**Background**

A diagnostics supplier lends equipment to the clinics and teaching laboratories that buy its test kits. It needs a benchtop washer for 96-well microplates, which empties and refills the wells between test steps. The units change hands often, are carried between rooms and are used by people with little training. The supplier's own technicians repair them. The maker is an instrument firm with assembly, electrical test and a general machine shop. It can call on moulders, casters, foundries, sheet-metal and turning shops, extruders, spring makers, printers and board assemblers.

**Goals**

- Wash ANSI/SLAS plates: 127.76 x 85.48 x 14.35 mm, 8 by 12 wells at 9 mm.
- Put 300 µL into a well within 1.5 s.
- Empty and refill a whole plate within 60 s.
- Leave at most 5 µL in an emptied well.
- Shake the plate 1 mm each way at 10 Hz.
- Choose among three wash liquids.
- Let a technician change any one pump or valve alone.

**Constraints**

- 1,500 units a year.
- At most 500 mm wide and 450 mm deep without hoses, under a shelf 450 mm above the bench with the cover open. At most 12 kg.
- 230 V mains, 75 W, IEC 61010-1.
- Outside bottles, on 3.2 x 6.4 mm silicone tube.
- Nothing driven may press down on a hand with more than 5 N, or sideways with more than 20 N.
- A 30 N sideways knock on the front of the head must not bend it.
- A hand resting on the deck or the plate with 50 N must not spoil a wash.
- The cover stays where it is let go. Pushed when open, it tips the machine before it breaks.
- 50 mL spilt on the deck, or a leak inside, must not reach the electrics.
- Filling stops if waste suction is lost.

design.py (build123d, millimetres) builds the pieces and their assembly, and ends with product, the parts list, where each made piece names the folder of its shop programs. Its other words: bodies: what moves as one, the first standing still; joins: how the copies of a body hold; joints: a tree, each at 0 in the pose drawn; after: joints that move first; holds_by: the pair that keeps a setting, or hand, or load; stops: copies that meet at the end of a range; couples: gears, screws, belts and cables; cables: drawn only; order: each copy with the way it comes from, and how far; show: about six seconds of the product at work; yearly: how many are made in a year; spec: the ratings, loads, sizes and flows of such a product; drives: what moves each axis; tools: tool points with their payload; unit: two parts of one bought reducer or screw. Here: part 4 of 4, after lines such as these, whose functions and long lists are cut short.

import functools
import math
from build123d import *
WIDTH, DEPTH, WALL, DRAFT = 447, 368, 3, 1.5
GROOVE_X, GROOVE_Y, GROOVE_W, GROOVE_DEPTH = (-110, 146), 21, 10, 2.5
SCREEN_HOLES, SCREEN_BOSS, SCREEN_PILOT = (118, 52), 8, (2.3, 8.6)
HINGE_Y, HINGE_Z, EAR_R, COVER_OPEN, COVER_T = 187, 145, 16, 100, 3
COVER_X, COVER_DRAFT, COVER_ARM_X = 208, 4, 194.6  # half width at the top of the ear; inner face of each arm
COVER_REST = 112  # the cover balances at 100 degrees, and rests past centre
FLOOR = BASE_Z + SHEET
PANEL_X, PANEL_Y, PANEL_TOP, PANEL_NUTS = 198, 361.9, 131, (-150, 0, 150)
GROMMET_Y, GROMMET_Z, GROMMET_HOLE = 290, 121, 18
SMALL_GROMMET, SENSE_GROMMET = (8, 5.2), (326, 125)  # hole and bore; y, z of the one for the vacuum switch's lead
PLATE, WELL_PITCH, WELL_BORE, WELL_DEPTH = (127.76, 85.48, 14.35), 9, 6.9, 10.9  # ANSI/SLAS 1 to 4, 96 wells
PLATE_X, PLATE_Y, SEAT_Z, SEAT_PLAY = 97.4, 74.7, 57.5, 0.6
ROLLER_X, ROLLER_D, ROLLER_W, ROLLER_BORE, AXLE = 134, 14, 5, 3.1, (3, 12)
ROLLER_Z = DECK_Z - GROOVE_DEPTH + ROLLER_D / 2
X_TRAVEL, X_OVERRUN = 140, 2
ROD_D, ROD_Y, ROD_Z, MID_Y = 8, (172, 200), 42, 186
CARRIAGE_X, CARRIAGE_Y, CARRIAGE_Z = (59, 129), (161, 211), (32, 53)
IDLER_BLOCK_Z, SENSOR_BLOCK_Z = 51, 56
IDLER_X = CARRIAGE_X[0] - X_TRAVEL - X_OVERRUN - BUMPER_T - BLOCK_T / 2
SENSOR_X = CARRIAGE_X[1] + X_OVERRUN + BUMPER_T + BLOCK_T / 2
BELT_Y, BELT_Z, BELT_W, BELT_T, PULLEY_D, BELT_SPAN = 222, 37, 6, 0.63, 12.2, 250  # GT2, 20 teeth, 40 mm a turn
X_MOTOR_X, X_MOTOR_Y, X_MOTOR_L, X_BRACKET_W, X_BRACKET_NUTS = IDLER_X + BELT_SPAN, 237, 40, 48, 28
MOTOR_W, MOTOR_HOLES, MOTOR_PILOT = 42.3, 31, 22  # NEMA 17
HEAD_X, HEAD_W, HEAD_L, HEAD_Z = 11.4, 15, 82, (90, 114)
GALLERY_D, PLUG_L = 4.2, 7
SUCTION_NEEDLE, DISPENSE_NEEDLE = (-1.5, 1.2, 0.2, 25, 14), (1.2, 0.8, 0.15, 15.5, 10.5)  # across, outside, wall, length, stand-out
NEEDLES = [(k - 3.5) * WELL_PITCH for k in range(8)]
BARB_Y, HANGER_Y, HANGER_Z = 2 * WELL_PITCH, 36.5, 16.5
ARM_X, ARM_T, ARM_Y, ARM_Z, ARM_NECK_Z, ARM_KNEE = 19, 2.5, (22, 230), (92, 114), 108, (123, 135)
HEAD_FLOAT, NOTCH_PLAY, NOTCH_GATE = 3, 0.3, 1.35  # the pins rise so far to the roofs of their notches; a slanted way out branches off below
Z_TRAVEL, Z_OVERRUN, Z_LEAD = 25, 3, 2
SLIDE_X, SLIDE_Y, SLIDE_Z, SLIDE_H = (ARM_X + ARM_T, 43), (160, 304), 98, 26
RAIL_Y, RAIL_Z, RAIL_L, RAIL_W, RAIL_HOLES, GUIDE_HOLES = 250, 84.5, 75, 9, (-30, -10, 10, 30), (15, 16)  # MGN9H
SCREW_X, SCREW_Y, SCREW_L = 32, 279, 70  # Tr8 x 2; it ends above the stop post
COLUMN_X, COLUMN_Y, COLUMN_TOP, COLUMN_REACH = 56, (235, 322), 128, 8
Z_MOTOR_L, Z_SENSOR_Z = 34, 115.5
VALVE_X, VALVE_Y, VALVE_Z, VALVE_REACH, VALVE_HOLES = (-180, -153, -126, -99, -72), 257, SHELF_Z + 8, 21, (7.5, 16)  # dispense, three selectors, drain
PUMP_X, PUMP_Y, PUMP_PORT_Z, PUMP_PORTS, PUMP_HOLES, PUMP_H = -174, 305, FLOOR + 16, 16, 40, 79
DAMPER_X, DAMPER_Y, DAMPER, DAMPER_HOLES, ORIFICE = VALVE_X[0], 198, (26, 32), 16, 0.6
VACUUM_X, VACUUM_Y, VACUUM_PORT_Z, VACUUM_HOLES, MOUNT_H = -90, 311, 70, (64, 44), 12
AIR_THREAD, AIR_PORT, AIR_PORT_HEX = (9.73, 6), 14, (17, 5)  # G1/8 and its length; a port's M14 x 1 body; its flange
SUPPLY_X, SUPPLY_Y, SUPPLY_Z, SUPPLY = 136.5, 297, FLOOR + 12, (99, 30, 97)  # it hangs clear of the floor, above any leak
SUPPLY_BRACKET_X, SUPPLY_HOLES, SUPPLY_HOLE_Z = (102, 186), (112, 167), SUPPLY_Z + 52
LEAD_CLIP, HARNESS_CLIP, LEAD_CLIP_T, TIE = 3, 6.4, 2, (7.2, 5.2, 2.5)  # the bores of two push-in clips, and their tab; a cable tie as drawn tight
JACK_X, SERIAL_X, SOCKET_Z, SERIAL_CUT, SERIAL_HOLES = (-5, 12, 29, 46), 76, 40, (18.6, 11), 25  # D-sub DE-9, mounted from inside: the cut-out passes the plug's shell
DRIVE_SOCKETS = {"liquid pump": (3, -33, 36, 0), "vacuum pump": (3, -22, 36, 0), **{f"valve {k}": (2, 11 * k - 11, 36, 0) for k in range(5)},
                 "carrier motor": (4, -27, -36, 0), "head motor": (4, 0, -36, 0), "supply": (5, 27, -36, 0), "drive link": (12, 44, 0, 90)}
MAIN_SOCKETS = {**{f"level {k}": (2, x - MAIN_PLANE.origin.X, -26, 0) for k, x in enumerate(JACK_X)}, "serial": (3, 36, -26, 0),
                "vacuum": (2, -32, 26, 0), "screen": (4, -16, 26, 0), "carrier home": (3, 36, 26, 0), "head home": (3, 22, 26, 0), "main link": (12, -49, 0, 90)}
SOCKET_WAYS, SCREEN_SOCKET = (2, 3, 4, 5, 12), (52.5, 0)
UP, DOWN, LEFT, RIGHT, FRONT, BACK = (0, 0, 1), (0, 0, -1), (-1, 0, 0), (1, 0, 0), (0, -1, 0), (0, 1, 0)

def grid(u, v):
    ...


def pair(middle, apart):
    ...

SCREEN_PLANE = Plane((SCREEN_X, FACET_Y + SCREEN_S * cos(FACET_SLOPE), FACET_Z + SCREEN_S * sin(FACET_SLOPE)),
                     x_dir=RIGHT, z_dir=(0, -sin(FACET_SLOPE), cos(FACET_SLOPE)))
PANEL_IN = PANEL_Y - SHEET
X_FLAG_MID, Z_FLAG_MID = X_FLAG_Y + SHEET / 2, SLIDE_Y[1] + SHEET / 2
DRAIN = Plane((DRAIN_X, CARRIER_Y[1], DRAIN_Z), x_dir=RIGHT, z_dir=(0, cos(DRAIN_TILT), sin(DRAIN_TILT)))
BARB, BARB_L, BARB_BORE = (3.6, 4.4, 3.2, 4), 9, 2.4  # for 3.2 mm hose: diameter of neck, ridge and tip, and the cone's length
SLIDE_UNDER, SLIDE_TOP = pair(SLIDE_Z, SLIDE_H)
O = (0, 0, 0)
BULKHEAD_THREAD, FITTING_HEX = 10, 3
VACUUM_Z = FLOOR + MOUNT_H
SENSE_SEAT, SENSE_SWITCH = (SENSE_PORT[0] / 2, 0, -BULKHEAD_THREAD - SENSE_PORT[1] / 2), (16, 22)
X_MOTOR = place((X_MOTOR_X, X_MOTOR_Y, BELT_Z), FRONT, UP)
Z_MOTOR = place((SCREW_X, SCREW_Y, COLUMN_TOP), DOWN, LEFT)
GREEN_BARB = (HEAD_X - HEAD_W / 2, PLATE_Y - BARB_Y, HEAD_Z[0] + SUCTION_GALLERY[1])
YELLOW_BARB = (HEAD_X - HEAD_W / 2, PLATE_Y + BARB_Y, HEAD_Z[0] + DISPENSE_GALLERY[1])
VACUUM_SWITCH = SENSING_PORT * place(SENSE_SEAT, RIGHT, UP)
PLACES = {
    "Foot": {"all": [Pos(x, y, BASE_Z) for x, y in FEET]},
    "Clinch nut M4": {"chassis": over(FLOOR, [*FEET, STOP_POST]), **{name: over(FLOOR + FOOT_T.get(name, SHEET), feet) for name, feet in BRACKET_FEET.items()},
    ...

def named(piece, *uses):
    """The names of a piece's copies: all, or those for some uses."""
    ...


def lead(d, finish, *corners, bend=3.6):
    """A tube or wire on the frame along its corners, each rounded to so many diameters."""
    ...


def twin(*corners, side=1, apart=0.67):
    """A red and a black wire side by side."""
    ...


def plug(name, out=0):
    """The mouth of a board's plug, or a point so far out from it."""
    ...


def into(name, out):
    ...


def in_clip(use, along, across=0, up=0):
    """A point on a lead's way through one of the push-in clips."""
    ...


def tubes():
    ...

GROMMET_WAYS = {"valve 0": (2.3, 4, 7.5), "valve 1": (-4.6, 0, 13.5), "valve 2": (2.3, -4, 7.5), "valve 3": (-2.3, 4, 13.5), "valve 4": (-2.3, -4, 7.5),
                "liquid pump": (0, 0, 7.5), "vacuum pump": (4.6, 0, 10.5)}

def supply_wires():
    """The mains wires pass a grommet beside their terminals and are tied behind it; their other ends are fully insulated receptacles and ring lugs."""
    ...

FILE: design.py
def wires():
    out = supply_wires()
    # The valves' and the pumps' leads pass the splash wall in one grommet, high above the floor.
    pumps = {"liquid pump": (PUMP_X + 8, PUMP_Y + 6, FLOOR + PUMP_H), "vacuum pump": (VACUUM_X + 30, VACUUM_Y, VACUUM_Z + 34.5)}
    for name, (dy, dz, out_x) in GROMMET_WAYS.items():
        y, z, socket = GROMMET_Y + dy, GROMMET_Z + dz, plug(name, out_x)
        start = [pumps[name], (*pumps[name][:2], z), (pumps[name][0], y, z)] if name in pumps else [(VALVE_X[int(name[-1])], at, z) for at in (VALVE_Y + 11, y)]
        out += twin(*start, (socket.X, y, z), socket, plug(name), side=1 if socket.Y > y else -1)
    x_socket, z_socket = X_MOTOR * Pos(MOTOR_W / 2 + 6, 0, 4.5 - X_MOTOR_L), Z_MOTOR * Pos(MOTOR_W / 2 + 6, 0, 4.5 - Z_MOTOR_L)
    x_at, z_at, x_in, z_in = x_socket.position, z_socket.position, plug("carrier motor"), plug("head motor", 18)
    clipped = in_clip("harness", 10, 0, -1.4)
    out += [lead(3.5, "grey plastic", x_at, (x_at.X, x_at.Y, 80), (120, x_at.Y, 80), (95, x_at.Y, clipped.Z), (clipped.X, x_at.Y, clipped.Z), clipped,
                 (74, 334, 80), (0, 323, 54), (0, x_in.Y, x_in.Z), x_in),
            lead(3.5, "grey plastic", z_at, (z_in.X, z_at.Y, z_at.Z), z_in, plug("head motor")),
            lead(1, "grey plastic", plug("drive link"), plug("drive link", 8), (-18, 322, 76), (-14, 326, 92), plug("main link"))]
    for k, x in enumerate(JACK_X):
        out += twin((x, PANEL_Y - 13, SOCKET_Z), (x, 331, SOCKET_Z), (x, 331, plug(f"level {k}").Z), plug(f"level {k}"))
    switch = (VACUUM_SWITCH * Pos(0, 0, SENSE_SWITCH[1])).position
    out += twin(switch, switch + Vector(10, 0, 0), (switch.X + 10, *SENSE_GROMMET), (-25, *SENSE_GROMMET), *into("vacuum", 14))
    # The screen's lead is clipped to the screen and to the column. The loop between lets the upper shell rise 130; it hangs beside the column, and is too short to reach the belt.
    screen = in_clip("screen", SCREEN_SOCKET[1] - SCREEN_HOLES[1] / 2)
    out += [lead(3, "grey plastic", (SERIAL_X, PANEL_IN - 11, SOCKET_Z), (SERIAL_X, 329, SOCKET_Z), *into("serial", 13)),
            lead(LEAD_CLIP, "grey plastic", (SENSOR_X + 2, X_FLAG_MID + 12.25, SENSOR_BLOCK_Z + 1.6), (SENSOR_X + 2, X_FLAG_MID + 16, SENSOR_BLOCK_Z + 1.6), in_clip("block", -7),
                 in_clip("block", 9), in_clip("sensor", -12), in_clip("sensor", 10), *into("carrier home", 12)),
            lead(2.5, "grey plastic", (COLUMN_X - 8, Z_FLAG_MID + 6, Z_SENSOR_Z), (COLUMN_X - 8, COLUMN_Y[1], Z_SENSOR_Z), *into("head home", 8)),
            lead(LEAD_CLIP, "grey plastic", screen, in_clip("screen", 22), (125, 250, 95), (80, 274, 98), in_clip("loop", -32), in_clip("loop", 23), in_clip("loop", 23, -15.5),
                 *into("screen", 6.7), bend=3.1)]
    return out


# ================================================================ order of assembly
def put(what, way=None, travel=40):
    step = {"put": [what] if isinstance(what, str) else what}
    return step if way is None else {**step, "from": list(way), "travel": travel}


def group(name, steps, way, travel):
    return [{"group": name, "steps": steps}, put("@" + name, way, travel)]


def bolt_down(use):
    return put(named("Button screw M4x8", use), DOWN, 10)


def small(use, way):
    return put(named("Button screw M3x6", use), way, 8)


def locked(use, way):
    return [put(named("Toothed washer", use), way), put(named("Earth nut", use), way)]


def hinge(k, way):
    return [put([f"Torque hinge-{k}", f"Hinge shaft-{k}"], way), put(f"Hinge screw-{k}", way, 15)]


def clip_on(use, way):
    return [put(named("Lead clip", use), way, 10), small(use, way)]


def board_sockets(table):
    return [name for ways in SOCKET_WAYS for name in named(f"Socket {ways} way", *table)]


FACET_OUT, FACET_IN = tuple(SCREEN_PLANE.z_dir), tuple(-SCREEN_PLANE.z_dir)
ORDER = [
    put("Chassis-1"), put(named("Clinch nut M4", "chassis"), UP), put(named("Clinch nut M3", "chassis"), DOWN, 8), put("Earth stud-1", DOWN, 12),
    put(named("Foot"), DOWN, 10), put(named("Button screw M4x10", "feet"), DOWN, 16), put("Stop post-1", UP),
    *group("cross member", [put("Cross member-1"), put(named("Clinch nut M4", "cross member"), UP)], UP, 30), bolt_down("cross member"),
    *group("carrier slide", [
        put("Carriage-1"), put([*named("Dowel 4x12", "tongue"), "Diamond pin-1"], UP), put(named("Ball bushing", "inner"), RIGHT, 75), put(named("Ball bushing", "outer"), RIGHT, 30),
        put(named("Guide rod"), LEFT, 235),
        *group("idler end", [put("Idler block-1"), put(named("Bumper", "idler"), RIGHT), put(["Idler hub-1", "Idler-1"], BACK), put("Cap screw M4x16-1", BACK)], LEFT, 30),
        put(named("Set screw M4x5"), UP),
        *group("sensor end", [put("Sensor block-1"), put(named("Bumper", "sensor"), LEFT), put(named("Home sensor", "carrier"), UP),
                              put(named("Cap screw M3x8", "carrier sensor"), UP), *clip_on("block", UP)], RIGHT, 30)], UP, 80),
    bolt_down("idler block"), bolt_down("sensor block"),

    *group("carrier motor", [
        put("Motor bracket-1"), put(named("Clinch nut M4", "X bracket"), UP), put(["Carrier motor-1", "Carrier rotor-1"], BACK),
        put(named("Cap screw M3x6", "carrier motor"), FRONT), put("Pulley-1", FRONT), put("Set screw M3x6-1", UP)], UP, 80),
    bolt_down("X bracket"), {"put": ["Belt-1"], "in_place": "wound"}, put("Belt clamp-1", UP), put(named("Cap screw M3x8", "clamp"), UP),
    put("Liquid pump-1", UP, 60), put(named("Button screw M3x8", "pump"), UP), put(named("Pump mount"), UP), small("mounts", DOWN),
    put("Vacuum pump-1", UP, 80), small("vacuum", UP),
    *group("lower shell", [put("Lower shell-1"), put(named("Insert M4"), DOWN), put(named("Insert M3"), UP)], UP, 160), bolt_down("shell"),
    *group("rear panel", [
        put("Rear panel-1"), put(named("Clinch nut M4", "panel"), UP, 8), put(named("Clinch nut M3", "panel"), FRONT), put(named("Standoff", "main"), BACK),
        put(named("Bulkhead barb", "rear") + named("Level socket") + ["Mains inlet-1", "Mains switch-1"], BACK), put(["Waste tee-1", "Serial socket-1"], FRONT),
        put(named("Bulkhead nut", "rear") + named("Socket nut"), FRONT), put(named("Bulkhead nut", "waste") + named("Button screw M3x8", "inlet"), BACK), put(named("Jack post"), BACK),
        put(named("Earth stud", "panel"), BACK), put(named("Earth lug", "inlet"), FRONT), *locked("inlet", FRONT),
        put(named("Earth lug", "bond"), FRONT), *locked("bond", FRONT), put(named("Receptacle"), FRONT, 10),
        put(["Suction port-1", "Exhaust port-1", "Sensing port-1"], BACK), put(named("Port nut"), FRONT), put("Vacuum switch-1", RIGHT, 10),
        *group("main board", [put("Main board-1"), put(board_sockets(MAIN_SOCKETS), FRONT)], FRONT, 30), small("main", FRONT)], UP, 160),
    bolt_down("panel"),
    # The bond came in on the panel with its other end free. That end and the supply's earth lead are nutted to the chassis from above, before the supply is in the way.
    put(named("Earth lug", "chassis"), UP, 15), put(named("Earth lug", "supply"), UP, 15), *locked("chassis", UP),
    *group("supply", [put("Supply bracket-1"), put(named("Clinch nut M4", "supply"), UP), put(named("Small grommet", "mains"), BACK, 10), put("Power supply-1", FRONT),
                      small("supply", BACK)], UP, 130), bolt_down("supply"),
    # The wires go into the supply's terminals from the front, and are tied.
    {"put": named("Cable tie"), "in_place": "tied"},
    *group("valve wall", [
        put("Valve bracket-1"), put(named("Clinch nut M4", "shelf"), UP), put(named("Clinch nut M3", "shelf"), LEFT), put(named("Clinch nut M3", "valves"), DOWN),
        put(named("Valve"), UP), put(named("Button screw M3x8", "valves"), UP), put("Inlet comb-1", FRONT, 20), put(named("Button screw M3x8", "comb"), UP),
        *group("hose tray", [put("Hose tray-1"), put(named("Clinch nut M3", "tray"), DOWN, 8), put(named("Hose clip", "tray"), UP), small("tray clip", UP)], DOWN, 20),
        small("tray", UP),
        *group("splash wall", [put("Splash wall-1"), put(named("Clinch nut M4", "splash wall"), UP), put(named("Standoff", "drive"), LEFT), put(["Grommet-1", *named("Small grommet", "vacuum")], LEFT, 10)],
               RIGHT, 30),
        small("shelf", RIGHT), *group("drive board", [put("Drive board-1"), put(board_sockets(DRIVE_SOCKETS), RIGHT)], RIGHT, 30), small("drive", RIGHT)], UP, 150),
    bolt_down("shelf"), bolt_down("splash wall"),
    {"group": "damper", "steps": [put("Pulsation damper-1"), put("Restrictor-1", UP)]}, {"put": ["@damper"], "path": [[0, -10, 0], [0, 0, 130]]}, small("damper", DOWN),
    *group("carrier", [
        put("Carrier-1"), put("Drain stub-1", tuple(DRAIN.z_dir), 20), *group("roller", [put("Roller-1"), put("Roller axle-1", FRONT)], DOWN, 20), put("Tongue-1", DOWN),
        put(named("Plate clip"), UP), put(named("Clip pad"), UP), put(["Cap screw M3x20-1", *named("Cap screw M3x8", "clips"), *named("Cap screw M3x12")], UP)], UP, 120),
    *group("hose rail", [put("Hose rail-1"), put(named("Clinch nut M3", "hose rail"), DOWN), put(named("Hose clip", "rail"), UP), small("rail clip", UP)], UP, 80),
    put("Carrier flag-1", UP), put(named("Button screw M4x10", "tongue"), UP),
    *group("head drive", [
        put("Head column-1"), put(named("Clinch nut M4", "column"), UP), put(named("Clinch nut M4", "stop") + named("Dowel 3x6", "foot"), DOWN),
        put(named("Clinch nut M3", "column") + named("Dowel 3x6", "rail"), RIGHT), put(["Rail-1", "Guide block-1"], LEFT, 60), put(named("Cap screw M4x8"), RIGHT),
        *group("head slide", [put("Head slide-1"), put(named("Drive pin"), DOWN), put(named("Dowel 4x12", "arm"), LEFT), put("Set screw M3x8-1", UP)], LEFT, 50),
        put(named("Cap screw M3x16"), LEFT), put("Cap screw M4x14-1", UP),
        put(["Head motor-1", "Lead screw-1"], UP, 90), put(named("Cap screw M3x6", "head motor"), DOWN, 8), put("Lead nut-1", DOWN, 55),
        put(named("Home sensor", "head"), LEFT, 8), put(named("Cap screw M3x8", "head sensor"), LEFT, 8), put("Head flag-1", DOWN), small("head flag", BACK),
        *clip_on("loop", UP), *clip_on("sensor", RIGHT), put("Harness clip-1", RIGHT, 10), small("harness", RIGHT),
        put("Head arm-1", LEFT), put(named("Button screw M4x10", "arm"), LEFT)], UP, 160),
    bolt_down("column"),
    *group("top", [
        put("Upper shell-1"), put("Screen frame-1", FACET_OUT), put("Screen gasket-1", FACET_IN), put("Touchscreen-1", FACET_IN),
        put(named("Lead clip", "screen"), FACET_IN), put(named("Screen screw"), FACET_IN),
        put(named("Bulkhead barb", "wall"), FRONT), put(named("Bulkhead nut", "wall"), BACK), put(named("Green ring", "wall") + named("Yellow ring", "wall"), FRONT),
        put("Cover-1", UP, 60), *hinge(1, LEFT), *hinge(2, RIGHT)], UP, 130),
    put(named("Cap screw M3x8", "wells"), UP, 95), put(named("Button screw M3x8", "rear"), BACK), put(["Air filter-1", "Silencer-1"], BACK, 20),
    {"group": "manifold", "steps": [
        put("Manifold-1"), put(named("Suction needle") + named("Dispense needle"), DOWN), put(named("End plug"), FRONT), put(named("Gallery plug"), BACK),
        put(["Hanger pin-1", "Key pin-1"], RIGHT), put(named("Head barb"), LEFT), put(named("Green ring", "head") + named("Yellow ring", "head"), LEFT)]},
    {"put": ["@manifold"], "path": [[0, 0, NOTCH_GATE], [0, 10, 10], [0, 0, 35]]},
    put("Microplate-1", UP, 30),
]


# ================================================================ the product
def made(name, material, finish, **more):
    return {name: {"folder": name.lower().replace(" ", "_"), "material": material, "finish": finish, **more}}


def bought(name, what, finish, material, grams, *threads, **more):
    return {name: {"bought": what, "finish": finish, "material": material, "grams": grams, **({"threads": list(threads)} if threads else {}), **more}}


def thread(d, start, way, length, male=False):
    pitch = {3: 0.5, 4: 0.7, 5: 0.8, 6.35: 0.907, 8: 1, 9.73: 0.907, 14: 1}[d]
    return {"male": male, "d": d, "pitch": pitch, "from": list(start), "to": [a + b * length for a, b in zip(start, way)]}


def joined(first, second, how):
    return [[a, second, how] for a in first]


GALVANISED, STAINLESS, ALUMINIUM, ACETAL = "galvanised steel DX51D", "stainless steel 304", "aluminium 6061-T6", "acetal (POM)"
HARD_ROLLED = "stainless spring steel 301"
A2 = {"material": STAINLESS, "finish": "stainless steel"}
WHITE, IVORY, BLACK = "#f1f1ee plastic", "#eeeee4 plastic", "#1c1d20 plastic"
X_STEPPER = "NEMA 17 stepper motor 42 x 40, 1.8 deg, 1.2 A, 0.4 N m"
Z_STEPPER = "NEMA 17 stepper motor 42 x 34, 1 A, 0.28 N m, with Tr8x2 lead screw and flanged acetal nut"
TORQUE_HINGE = "torque hinge, 8 mm cartridge with lug and 6 mm hexagon shaft, 0.4 N m both ways"
AIR_PORT_THREADS = [thread(AIR_PORT, O, DOWN, BULKHEAD_THREAD, True), thread(AIR_THREAD[0], (0, 0, AIR_PORT_HEX[1]), DOWN, AIR_THREAD[1] + 2)]
AIR_STUB = thread(AIR_THREAD[0], O, DOWN, AIR_THREAD[1], True)
GUIDE, IDLER_UNIT = "MGN9H miniature linear guide, 75 long, tapped from below", "GT2 idler pulley with two ball bearings, 4 bore"
MOTOR_THREADS = [thread(3, (x, y, 0), DOWN, 4.6) for x, y in grid(MOTOR_HOLES, MOTOR_HOLES)]
STANDARD = {"Clinch nut M4": "CLINCH M4", "Clinch nut M3": "CLINCH M3", "Standoff": "STANDOFF M3x8", "Insert M4": "INSERT M4x8", "Insert M3": "INSERT M3x6",
            **{f"Button screw {size}": f"ISO7380 {size}" for size in ("M4x8", "M4x10", "M3x6", "M3x8")},
            **{f"Cap screw {size}": f"ISO4762 {size}" for size in ("M3x6", "M3x8", "M3x12", "M3x16", "M3x20", "M4x8", "M4x14", "M4x16")},
            **{f"Set screw {size}": f"ISO4026 {size}" for size in ("M4x5", "M3x6", "M3x8")}, "Screen screw": "TAPPING 2.9x9.5", "Hinge screw": "TAPPING 2.9x9.5",
            "Roller axle": "ISO2338 3x12", "Dowel 4x12": "ISO2338 4x12", "Dowel 3x6": "ISO2338 3x6", "Drive pin": "ISO2338 2.5x40",
            "Bumper": "FOOT 10x3", "Earth stud": "STUD M4x12", "Earth nut": "ISO4032 M4", "Level socket": "JACK 5.5x2.1"}
PIECES = {
    **made("Lower shell", "ABS V0", WHITE), **made("Upper shell", "ABS V0", WHITE), **made("Cover", "PC", "clear"),
    **made("Screen frame", "ABS", "#9fcbe3 plastic"), **made("Screen gasket", "foam", "black rubber"),
    **{k: v for name in ("Chassis", "Cross member", "Rear panel", "Splash wall", "Valve bracket", "Motor bracket", "Supply bracket", "Head column",
                          "Carrier flag", "Head flag", "Hose rail", "Hose tray")
       for k, v in made(name, GALVANISED, "zinc steel").items()},
    **{k: v for name in ("Idler block", "Sensor block", "Carriage", "Head slide") for k, v in made(name, ALUMINIUM, "aluminium").items()},
    **{k: v for name in ("Tongue", "Belt clamp", "Clip pad") for k, v in made(name, STAINLESS, "stainless steel").items()},
    **made("Head arm", HARD_ROLLED, "stainless steel"), **made("Plate clip", HARD_ROLLED, "stainless steel", flexible=True),
    **{k: v for name in ("Suction needle", "Dispense needle", "Drain stub") for k, v in made(name, "stainless steel 316", "stainless steel").items()},
    **{k: v for name in ("Hanger pin", "Key pin") for k, v in made(name, "stainless steel 303", "stainless steel").items()},
    **made("Carrier", ACETAL, BLACK), **made("Roller", ACETAL, WHITE), **made("Manifold", "PVC", IVORY), **made("End plug", "PVC", IVORY),
    **made("Drive board", "FR4", "green plastic"), **made("Main board", "FR4", "green plastic"),
    **{name: {"bought": standard, **(A2 if standard.startswith(("ISO", "DIN")) else {})} for name, standard in STANDARD.items()},
    **bought("Carrier motor", X_STEPPER, "blackened steel", "steel", 215, *MOTOR_THREADS), **bought("Carrier rotor", X_STEPPER, "steel", "steel", 70),
    **bought("Head motor", Z_STEPPER, "blackened steel", "steel", 175, *MOTOR_THREADS), **bought("Lead screw", Z_STEPPER, "stainless steel", "stainless steel", 82),
    **bought("Lead nut", Z_STEPPER, BLACK, ACETAL, 3),
    **bought("Diamond pin", "diamond locating pin 4 x 12, press-fit shank 8 long", "stainless steel", STAINLESS, 1),
    **bought("Stop post", "hexagon spacer M4 x 40, male and female", "zinc steel", "steel", 13, thread(4, O, DOWN, 6, True)),
    **bought("Torque hinge", TORQUE_HINGE, "stainless steel", STAINLESS, 4), **bought("Hinge shaft", TORQUE_HINGE, "stainless steel", "stainless steel 420", 5.5),
    **bought("Rail", GUIDE, "steel", "stainless steel", 29, *(thread(4, (x, 0, 0), UP, 5.5) for x in RAIL_HOLES)),
    **bought("Guide block", GUIDE, "steel", "stainless steel", 26, *(thread(3, (x, y, 10), DOWN, 3.3) for x, y in grid(*GUIDE_HOLES[::-1]))),
    **bought("Pulley", "GT2 timing pulley, 20 teeth, 5 bore", "aluminium", "aluminium", 6, thread(3, (8, 0, -7.5), LEFT, 5.5)),
    **bought("Idler", IDLER_UNIT, "aluminium", "aluminium", 4), **bought("Idler hub", IDLER_UNIT, "steel", "steel", 2),
    **bought("Belt", "GT2 timing belt 540 x 6", "black rubber", "rubber CR", 4),  # only its back is drawn, without the teeth
    **bought("Guide rod", "hardened and ground linear shaft 8 h6 x 244, chromed", "chrome", "hardened shaft steel", 96),
    **bought("Ball bushing", "LM8UU linear ball bearing 8 x 15 x 24", "steel", "bearing steel 100Cr6", 13),
    **bought("Home sensor", "slotted optical sensor 5 V, 3.1 gap, with lead", BLACK, "PC", 3),
    **bought("Foot", "rubber instrument foot 24 x 12 with steel washer", "black rubber", "rubber", 6),
    **bought("Grommet", "rubber grommet 18 x 14 for 1.5 sheet", "black rubber", "rubber", 1.5),
    **bought("Small grommet", "rubber grommet 8 x 5.2 for 1.5 sheet", "black rubber", "rubber", 0.4),
    **bought("Lead clip", "screw-down push-in cable clip for 3 mm, 3.4 hole", WHITE, "PA6", 0.2),
    **bought("Harness clip", "screw-down push-in cable clip for 6.4 mm, 3.4 hole", WHITE, "PA6", 0.4),
    **bought("Cable tie", "cable tie 2.5 wide", WHITE, "PA6", 0.1),
    **bought("Receptacle", "fully insulated push-on receptacle 4.8 x 0.8, crimped on wire and insulation", "#b8322a plastic", "PA6 V0", 0.7),
    **bought("Hose clip", "P-clip for 6.4 hose, 3.4 hole", WHITE, "PA6", 0.4),
    **bought("Valve", "solenoid valve 2/2 normally closed, 24 V 4 W, EPDM seals", "dark grey plastic", "PP", 85),
    **bought("Liquid pump", "diaphragm liquid pump 24 V 6 W, 500 mL/min, with 1 bar bypass relief valve, EPDM", "dark grey plastic", "PP", 170),
    **bought("Pulsation damper", "diaphragm pulsation damper 2 bar, EPDM, M5 outlet", "dark grey plastic", "PP", 20,
             thread(5, (0, 0, DAMPER[1]), DOWN, 4.5), *(thread(3, (x, 0, 0), UP, 6) for x in pair(0, DAMPER_HOLES))),
    **bought("Restrictor", "precision orifice 0.6 in a barb fitting M5 with sealing lip, for 3.2 tube", WHITE, "PP", 0.3, thread(5, O, DOWN, 3.5, True)),
    **bought("Vacuum pump", "diaphragm vacuum pump 24 V 12 W, 10 L/min, -55 kPa", "aluminium", "aluminium", 480),
    **bought("Pump mount", "rubber vibration mount 11 x 12, M3 both ends", "black rubber", "rubber NR", 3, thread(3, O, UP, 5.4), thread(3, (0, 0, MOUNT_H), DOWN, 5.4)),
    **bought("Suction port", "bulkhead fitting M14 x 1, G1/8 socket to barb for 3.2 tube, nickel-plated", "nickel", "brass", 15, *AIR_PORT_THREADS),
    **bought("Sensing port", "bulkhead fitting M14 x 1, barb for 3.2 tube to M5 gauge port, nickel-plated", "nickel", "brass", 29,
             AIR_PORT_THREADS[0], thread(5, SENSE_SEAT, LEFT, 3.2)),
    **bought("Exhaust port", "bulkhead fitting M14 x 1, G1/8 socket to barb for 3.2 tube, nickel-plated", "nickel", "brass", 15, *AIR_PORT_THREADS),
    **bought("Port nut", "lock nut M14 x 1, nickel-plated", "nickel", "brass", 2.5, thread(AIR_PORT, O, UP, 3)),
    **bought("Vacuum switch", "vacuum switch M5 with sealing ring and two leads, damped, adjustable from -5 to -30 kPa, set to close at -5 kPa, 1 kPa hysteresis, 24 V 0.1 A",
             BLACK, "PBT-GF30", 8, thread(5, O, DOWN, 3, True)),
    **bought("Silencer", "sintered exhaust silencer G1/8", WHITE, "HDPE", 2, AIR_STUB),
    **bought("Air filter", "hydrophobic PTFE membrane filter and liquid trap, 50 mm, 0.45 um, G1/8 with sealing ring to barb for 3.2 tube", WHITE, "PP", 12, AIR_STUB),
    **bought("Inlet comb", "barbed 3-into-1 manifold for 3.2 tube", WHITE, "PP", 11),
    **bought("Bulkhead barb", "bulkhead barb 1/4-28 for 3.2 tube", WHITE, "PP", 0.6, thread(6.35, O, DOWN, BULKHEAD_THREAD, True)),
    **bought("Waste tee", "bulkhead barbed tee 1/4-28 for 3.2 tube", WHITE, "PP", 2, thread(6.35, O, DOWN, BULKHEAD_THREAD, True)),
    **bought("Bulkhead nut", "lock nut 1/4-28", WHITE, "PA6", 0.2, thread(6.35, O, UP, 3)),
    **bought("Head barb", "barb fitting M5 with sealing lip, for 3.2 tube", WHITE, "PP", 0.3, thread(5, O, DOWN, 3.5, True)),
    **bought("Gallery plug", "self-sealing PTFE plug M5 x 7", IVORY, "PTFE", 0.2, thread(5, O, DOWN, PLUG_L, True)),
    **bought("Green ring", "green silicone coding ring 3.5 x 5 x 4", "#2f9a72 rubber", "silicone", 0.05),
    **bought("Yellow ring", "yellow silicone coding ring 3.5 x 5 x 4", "#e3c94a rubber", "silicone", 0.05),
    **bought("Power supply", "enclosed power supply 100-240 V to 24 V 75 W", "aluminium", "aluminium", 300,
             *(thread(3, (x - SUPPLY_X, SUPPLY[1] / 2, SUPPLY_HOLE_Z - SUPPLY_Z), FRONT, 5.5) for x in SUPPLY_HOLES)),
    **bought("Mains inlet", "IEC C14 mains inlet 250 V with 5 x 20 fuse T2A", BLACK, "PA6 V0", 20),
    **bought("Mains switch", "snap-in rocker switch 250 V 6 A", BLACK, "PA6 V0", 4),
    **bought("Serial socket", "D-sub DE-9 socket, RS-232", "steel", "steel", 8, *(thread(3, (x, 0, 0), DOWN, 4.5) for x in pair(0, SERIAL_HOLES))),
    **bought("Jack post", "D-sub jack post 4-40, M3 x 6 stud", "steel", "brass", 0.8, thread(3, O, DOWN, 6, True)),
    **bought("Socket nut", "panel nut M8 x 1", "steel", "brass", 0.8, thread(8, O, UP, 2)),
    **bought("Earth lug", "crimp ring terminal M4, tinned", "tin", "copper", 1),
    **bought("Toothed washer", "toothed lock washer DIN 6798 A 4.3", "stainless steel", STAINLESS, 0.1),
    **bought("Touchscreen", "4.3 inch serial touch display 480 x 272, 5 V 1.3 W", "#2a2a2c plastic", "glass", 105),
    **{k: v for ways in SOCKET_WAYS for k, v in bought(f"Socket {ways} way", f"JST XH {ways}-way connector, keyed header with plug, 3 A", WHITE, "PA6 V0", 0.2 * ways).items()},
    **bought("Microplate", "96-well microplate, ANSI/SLAS", "clear", "PS", 40, prop=True),
}
MANIFOLD = ["Manifold-1", "Hanger pin-1", "Key pin-1", *(n for piece in ("Suction needle", "Dispense needle", "End plug", "Gallery plug", "Head barb") for n in named(piece)),
            *named("Green ring", "head"), *named("Yellow ring", "head")]
SHEET_OF = {"chassis": "Chassis-1", "X bracket": "Motor bracket-1", "column": "Head column-1", "stop": "Head column-1", "splash wall": "Splash wall-1",
            "shelf": "Valve bracket-1", "valves": "Valve bracket-1", "panel": "Rear panel-1", "drive": "Splash wall-1", "main": "Rear panel-1",
            "cross member": "Cross member-1", "supply": "Supply bracket-1", "tray": "Hose tray-1", "hose rail": "Hose rail-1"}
FIRST_STRIP = HEAD_X + SUCTION_NEEDLE[0] - (PLATE_X - 5.5 * WELL_PITCH) + 1.3  # the needle pair straddles the well's middle
DIP = SEAT_Z + PLATE[2] - WELL_DEPTH + 0.4 - (HEAD_Z[0] - SUCTION_NEEDLE[4])  # the tips stop 0.4 above the floor of the wells


def barb_mouth(seat):
    return [seat[0] - FITTING_HEX - BARB_L + 1, *seat[1:]]


def needle_mouth(needle):
    return [HEAD_X + needle[0], PLATE_Y + NEEDLES[0], HEAD_Z[0] - needle[4] + 1]


def wash(strip):
    return [{"move": {"carrier": FIRST_STRIP - strip * WELL_PITCH}, "seconds": 0.4 if strip == 1 else 0.9},
            {"move": {"head": DIP}, "seconds": 0.5}, {"move": {"head": 0}, "seconds": 0.5}]


product = {
    "name": "Microplate washer",
    "yearly": 1500,
    "pieces": PIECES,
    "bodies": {
        "frame": ["Chassis-1"],
        "carrier": ["Carriage-1", "Belt clamp-1", "Carrier flag-1", "Hose rail-1", "Tongue-1", "Carrier-1", "Roller axle-1", "Drain stub-1", "Microplate-1", "Cap screw M3x20-1", "Diamond pin-1",
                    *named("Ball bushing"), *named("Plate clip"), *named("Clip pad"), *named("Cap screw M3x12"), *named("Cap screw M3x8", "clamp", "clips"),
                    *named("Dowel 4x12", "tongue"), *named("Button screw M4x10", "tongue"), *named("Hose clip", "rail"), *named("Clinch nut M3", "hose rail"), *named("Button screw M3x6", "rail clip")],
        "lead nut": ["Lead nut-1"],
        "head": ["Head slide-1", "Guide block-1", "Head flag-1", "Head arm-1", "Set screw M3x8-1", *named("Cap screw M3x16"), *named("Drive pin"), *named("Dowel 4x12", "arm"),
                 *named("Button screw M4x10", "arm"), *named("Button screw M3x6", "head flag")],
        "manifold": MANIFOLD, "cover": ["Cover-1", *named("Hinge shaft")], "roller": ["Roller-1"], "idler": ["Idler-1"],
        "pulley": ["Carrier rotor-1", "Pulley-1", "Set screw M3x6-1"], "lead screw": ["Lead screw-1"]},
    # Screws that shake with the carrier, the head, the motors or the pumps, and all set screws, go in with medium thread locker.
    "joins": [
        *([name, SHEET_OF[use], "press"] for piece in ("Clinch nut M4", "Clinch nut M3", "Standoff") for use in PLACES[piece] for name in named(piece, use)),
        ["Earth stud-1", "Chassis-1", "press"], ["Earth stud-2", "Rear panel-1", "press"],
        *joined(named("Insert M4") + named("Insert M3"), "Lower shell-1", "press"),  # melted in, and drawn at the size of their holes without the knurl
        *joined(named("Ball bushing"), "Carriage-1", "glue"),  # retaining compound
        ["Bumper-1", "Idler block-1", "glue"], ["Bumper-2", "Sensor block-1", "glue"],
        *joined([*named("Dowel 4x12", "tongue"), "Diamond pin-1"], "Carriage-1", "press"), *joined(named("Dowel 3x6"), "Head column-1", "press"),
        *joined(named("Dowel 4x12", "arm") + named("Drive pin"), "Head slide-1", "press"),
        ["Drain stub-1", "Carrier-1", "press"], ["Microplate-1", "Carrier-1", "rests"],
        *joined(named("Suction needle") + named("Dispense needle") + named("End plug") + ["Hanger pin-1", "Key pin-1"], "Manifold-1", "glue"),  # epoxy; the plugs, solvent cement
        # The rings are stretched over the barbs
        ["Green ring-1", "Bulkhead barb-1", "press"], ["Yellow ring-1", "Bulkhead barb-2", "press"], ["Green ring-2", "Head barb-1", "press"], ["Yellow ring-2", "Head barb-2", "press"],
        *joined(named("Receptacle", "inlet"), "Mains inlet-1", "press"), *joined(named("Receptacle", "switch"), "Mains switch-1", "press"),
        ["Mains switch-1", "Rear panel-1", "snap"],  # by the clips on its case, which aren't drawn
        ["Screen frame-1", "Upper shell-1", "glue"], ["Screen gasket-1", "Upper shell-1", "glue"],
        *joined(board_sockets(DRIVE_SOCKETS), "Drive board-1", "solder"), *joined(board_sockets(MAIN_SOCKETS), "Main board-1", "solder")],
    "joints": [
        {"name": "carrier", "type": "slide", "on": "frame", "moves": "carrier", "at": [sum(CARRIAGE_X) / 2, ROD_Y[0], ROD_Z], "axis": RIGHT, "range": [-X_TRAVEL - X_OVERRUN, X_OVERRUN]},
        {"name": "head", "type": "slide", "on": "frame", "moves": "lead nut", "at": [SCREW_X, SCREW_Y, SLIDE_UNDER], "axis": UP, "range": [-Z_TRAVEL, Z_OVERRUN]},
        {"name": "give", "type": "slide", "on": "lead nut", "moves": "head", "at": [COLUMN_X - 5, RAIL_Y, SLIDE_Z], "axis": UP,
         "range": [0, Z_TRAVEL + Z_OVERRUN], "after": {"head": -Z_TRAVEL}, "holds_by": "load"},  # whatever the head comes down on holds it up
        {"name": "float", "type": "slide", "on": "head", "moves": "manifold", "at": [ARM_X + 1, PLATE_Y + HANGER_Y, HEAD_Z[0] + HANGER_Z], "axis": UP,
         "range": [0, HEAD_FLOAT], "holds_by": "load"},
        {"name": "cover", "type": "hinge", "on": "frame", "moves": "cover", "at": [COVER_ARM_X, HINGE_Y, HINGE_Z], "axis": RIGHT, "range": [COVER_OPEN - COVER_REST, COVER_OPEN],
         "holds_by": ["Torque hinge-1", "Hinge shaft-1"]},
        {"name": "pulley", "type": "hinge", "on": "frame", "moves": "pulley", "at": [X_MOTOR_X, X_MOTOR_Y, BELT_Z], "axis": BACK},
        {"name": "idler", "type": "hinge", "on": "frame", "moves": "idler", "at": [IDLER_X, BELT_Y, BELT_Z], "axis": BACK},
        {"name": "lead screw", "type": "hinge", "on": "frame", "moves": "lead screw", "at": [SCREW_X, SCREW_Y, COLUMN_TOP], "axis": UP},
        {"name": "roller", "type": "hinge", "on": "carrier", "moves": "roller", "at": [ROLLER_X, GROOVE_Y, ROLLER_Z], "axis": BACK}],
    "stops": [{"joint": "cover", "at": COVER_OPEN, "between": ["Cover-1", "Lower shell-1"]}, {"joint": "cover", "at": COVER_OPEN - COVER_REST, "between": ["Cover-1", "Upper shell-1"]},
              {"joint": "carrier", "at": -X_TRAVEL - X_OVERRUN, "between": ["Carriage-1", "Bumper-1"]}, {"joint": "carrier", "at": X_OVERRUN, "between": ["Carriage-1", "Bumper-2"]},
              {"joint": "head", "at": -Z_TRAVEL, "between": ["Lead nut-1", "Stop post-1"]}, {"joint": "head", "at": Z_OVERRUN, "between": ["Head slide-1", "Cap screw M4x14-1"]},
              {"joint": "give", "at": 0, "between": ["Head slide-1", "Lead nut-1"]}, {"joint": "give", "at": Z_TRAVEL + Z_OVERRUN, "between": ["Head slide-1", "Cap screw M4x14-1"]},
              *({"joint": "float", "at": at, "between": ["Hanger pin-1", "Head arm-1"]} for at in (0, HEAD_FLOAT))],
    "couples": [
        {"follows": "pulley", "drive": "carrier", "ratio": 9, "between": ["Pulley-1", "Belt clamp-1"], "belt": "Belt-1"},  # degrees a mm: 40 mm a turn
        {"follows": "idler", "drive": "pulley", "between": ["Idler-1", "Pulley-1"], "belt": "Belt-1"},
        {"follows": "lead screw", "drive": "head", "ratio": -360 / Z_LEAD, "between": ["Lead screw-1", "Lead nut-1"], "unit": True}],
    # Carrier: driven at 0.29 A, 0.06 N m running and 0.092 at most, on a pitch radius of 6.37. Friction and shaking ask 6 N; the row of needles yields from 16 N.
    #   Its driver reports a stall, which ends the run.
    # Head: driven at 0.34 A, 0.065 N m running and 0.09 at most, on a 2 mm lead, 30 % efficient. Only the two stops ever take this force.
    #   After each run it parks 24 mm down, with its needles and the arm's tooth in the trough.
    "drives": [{"joint": "carrier", "by": ["Carrier motor-1", "Carrier rotor-1"], "rated": 9.5, "peak": 14.5, "speed": 100},
               {"joint": "head", "by": ["Head motor-1", "Lead screw-1"], "rated": 60, "peak": 85, "speed": 25}],
    "tools": [{"on": "Carrier-1", "at": [PLATE_X, PLATE_Y, SEAT_Z], "payload_kg": 0.1},
              {"on": "Manifold-1", "at": [HEAD_X, PLATE_Y, HEAD_Z[0] - SUCTION_NEEDLE[4]], "payload_kg": 0.05}],
    # Mains, 100 to 240 V, 0.9 A at most: fused inlet, live through the rocker switch, neutral direct, to the supply.
    #   The inlet's earth has a nut of its own on the rear panel's stud; above it goes the bond to the chassis's stud, which earths the supply. The 0 V rail is linked to earth there.
    #   The switch is the stop: it cuts every drive and lets the valves shut. The screen's stop key drops the drivers' enable and all outputs.
    # 24 V, 3.1 A from the supply, on one wire and two pins a pole to the drive board: two stepper drivers (carrier 0.29 A, head 0.34 A, a four-core lead each)
    #   and seven low-side switches with flyback diodes (five valves of 0.17 A, liquid pump 0.25 A, vacuum pump 0.5 A, two wires each).
    #   The pumps' switches bear 4 A, more than a stalled motor draws, and each has a resettable fuse.
    # 5 V, 1 A from the drive board's converter, by the twelve-way ribbon to the main board: controller, touchscreen (four cores),
    #   two home sensors (three cores each), four bottle level sockets and the vacuum switch (two wires each) and the RS-232 socket.
    #   The ribbon also carries the carrier driver's serial line and its stall output. Neither axis has a brake or an encoder.
    # Wash liquid: rear inlets, selector valves, comb, pump, damper, restrictor, dispense valve, yellow port. The pump runs on its 1 bar bypass, so the orifice meters
    #   a steady 2.5 mL/s: 0.31 mL/s a well at 1.6 m/s, 300 uL in 0.97 s of valve time. Waste: green port and carrier drain, tee, rear waste port.
    # The vacuum pump draws on the waste bottle through a trap bottle and the membrane filter on its rear port, and blows out through the rear panel.
    #   One more tube joins the trap bottle to the vacuum switch's port. Nothing is dispensed while that switch is open; it is set to 5 kPa, its lowest.
    #   The priming trough runs over a weir to the carrier's drain.
    # The bottles, their tubes, the mains cord and the two tubes from the wall ports to the head's barbs of the same colour are the user's to fit, and aren't drawn.
    # All tubes are 3.2 x 6.4 silicone. Each is drawn from barb tip to barb tip, without the ends that are pushed on
    "cables": tubes() + wires(),
    "order": ORDER,
    "show": [{"move": {"head": -Z_TRAVEL + 1}, "seconds": 1}, {"move": {"head": 0}, "seconds": 1}, *wash(0), *wash(1), *wash(11),
             {"move": {"carrier": 0}, "seconds": 1.4}, {"move": {"cover": COVER_OPEN}, "seconds": 1}, {"move": {"cover": 0}, "seconds": 1}],
    "spec": {"grams": 9000,
             "size": [WIDTH, DEPTH + 20, None], "volts": 230, "watts": 75,  # the supply's rating
             "flows": [{"of": "water", "bar": 0.5, "in": barb_mouth(YELLOW_BARB), "out": needle_mouth(DISPENSE_NEEDLE), "bore": 0.4},
                       {"of": "water", "bar": 0.5, "in": needle_mouth(SUCTION_NEEDLE), "out": barb_mouth(GREEN_BARB), "bore": 0.7}]},
}
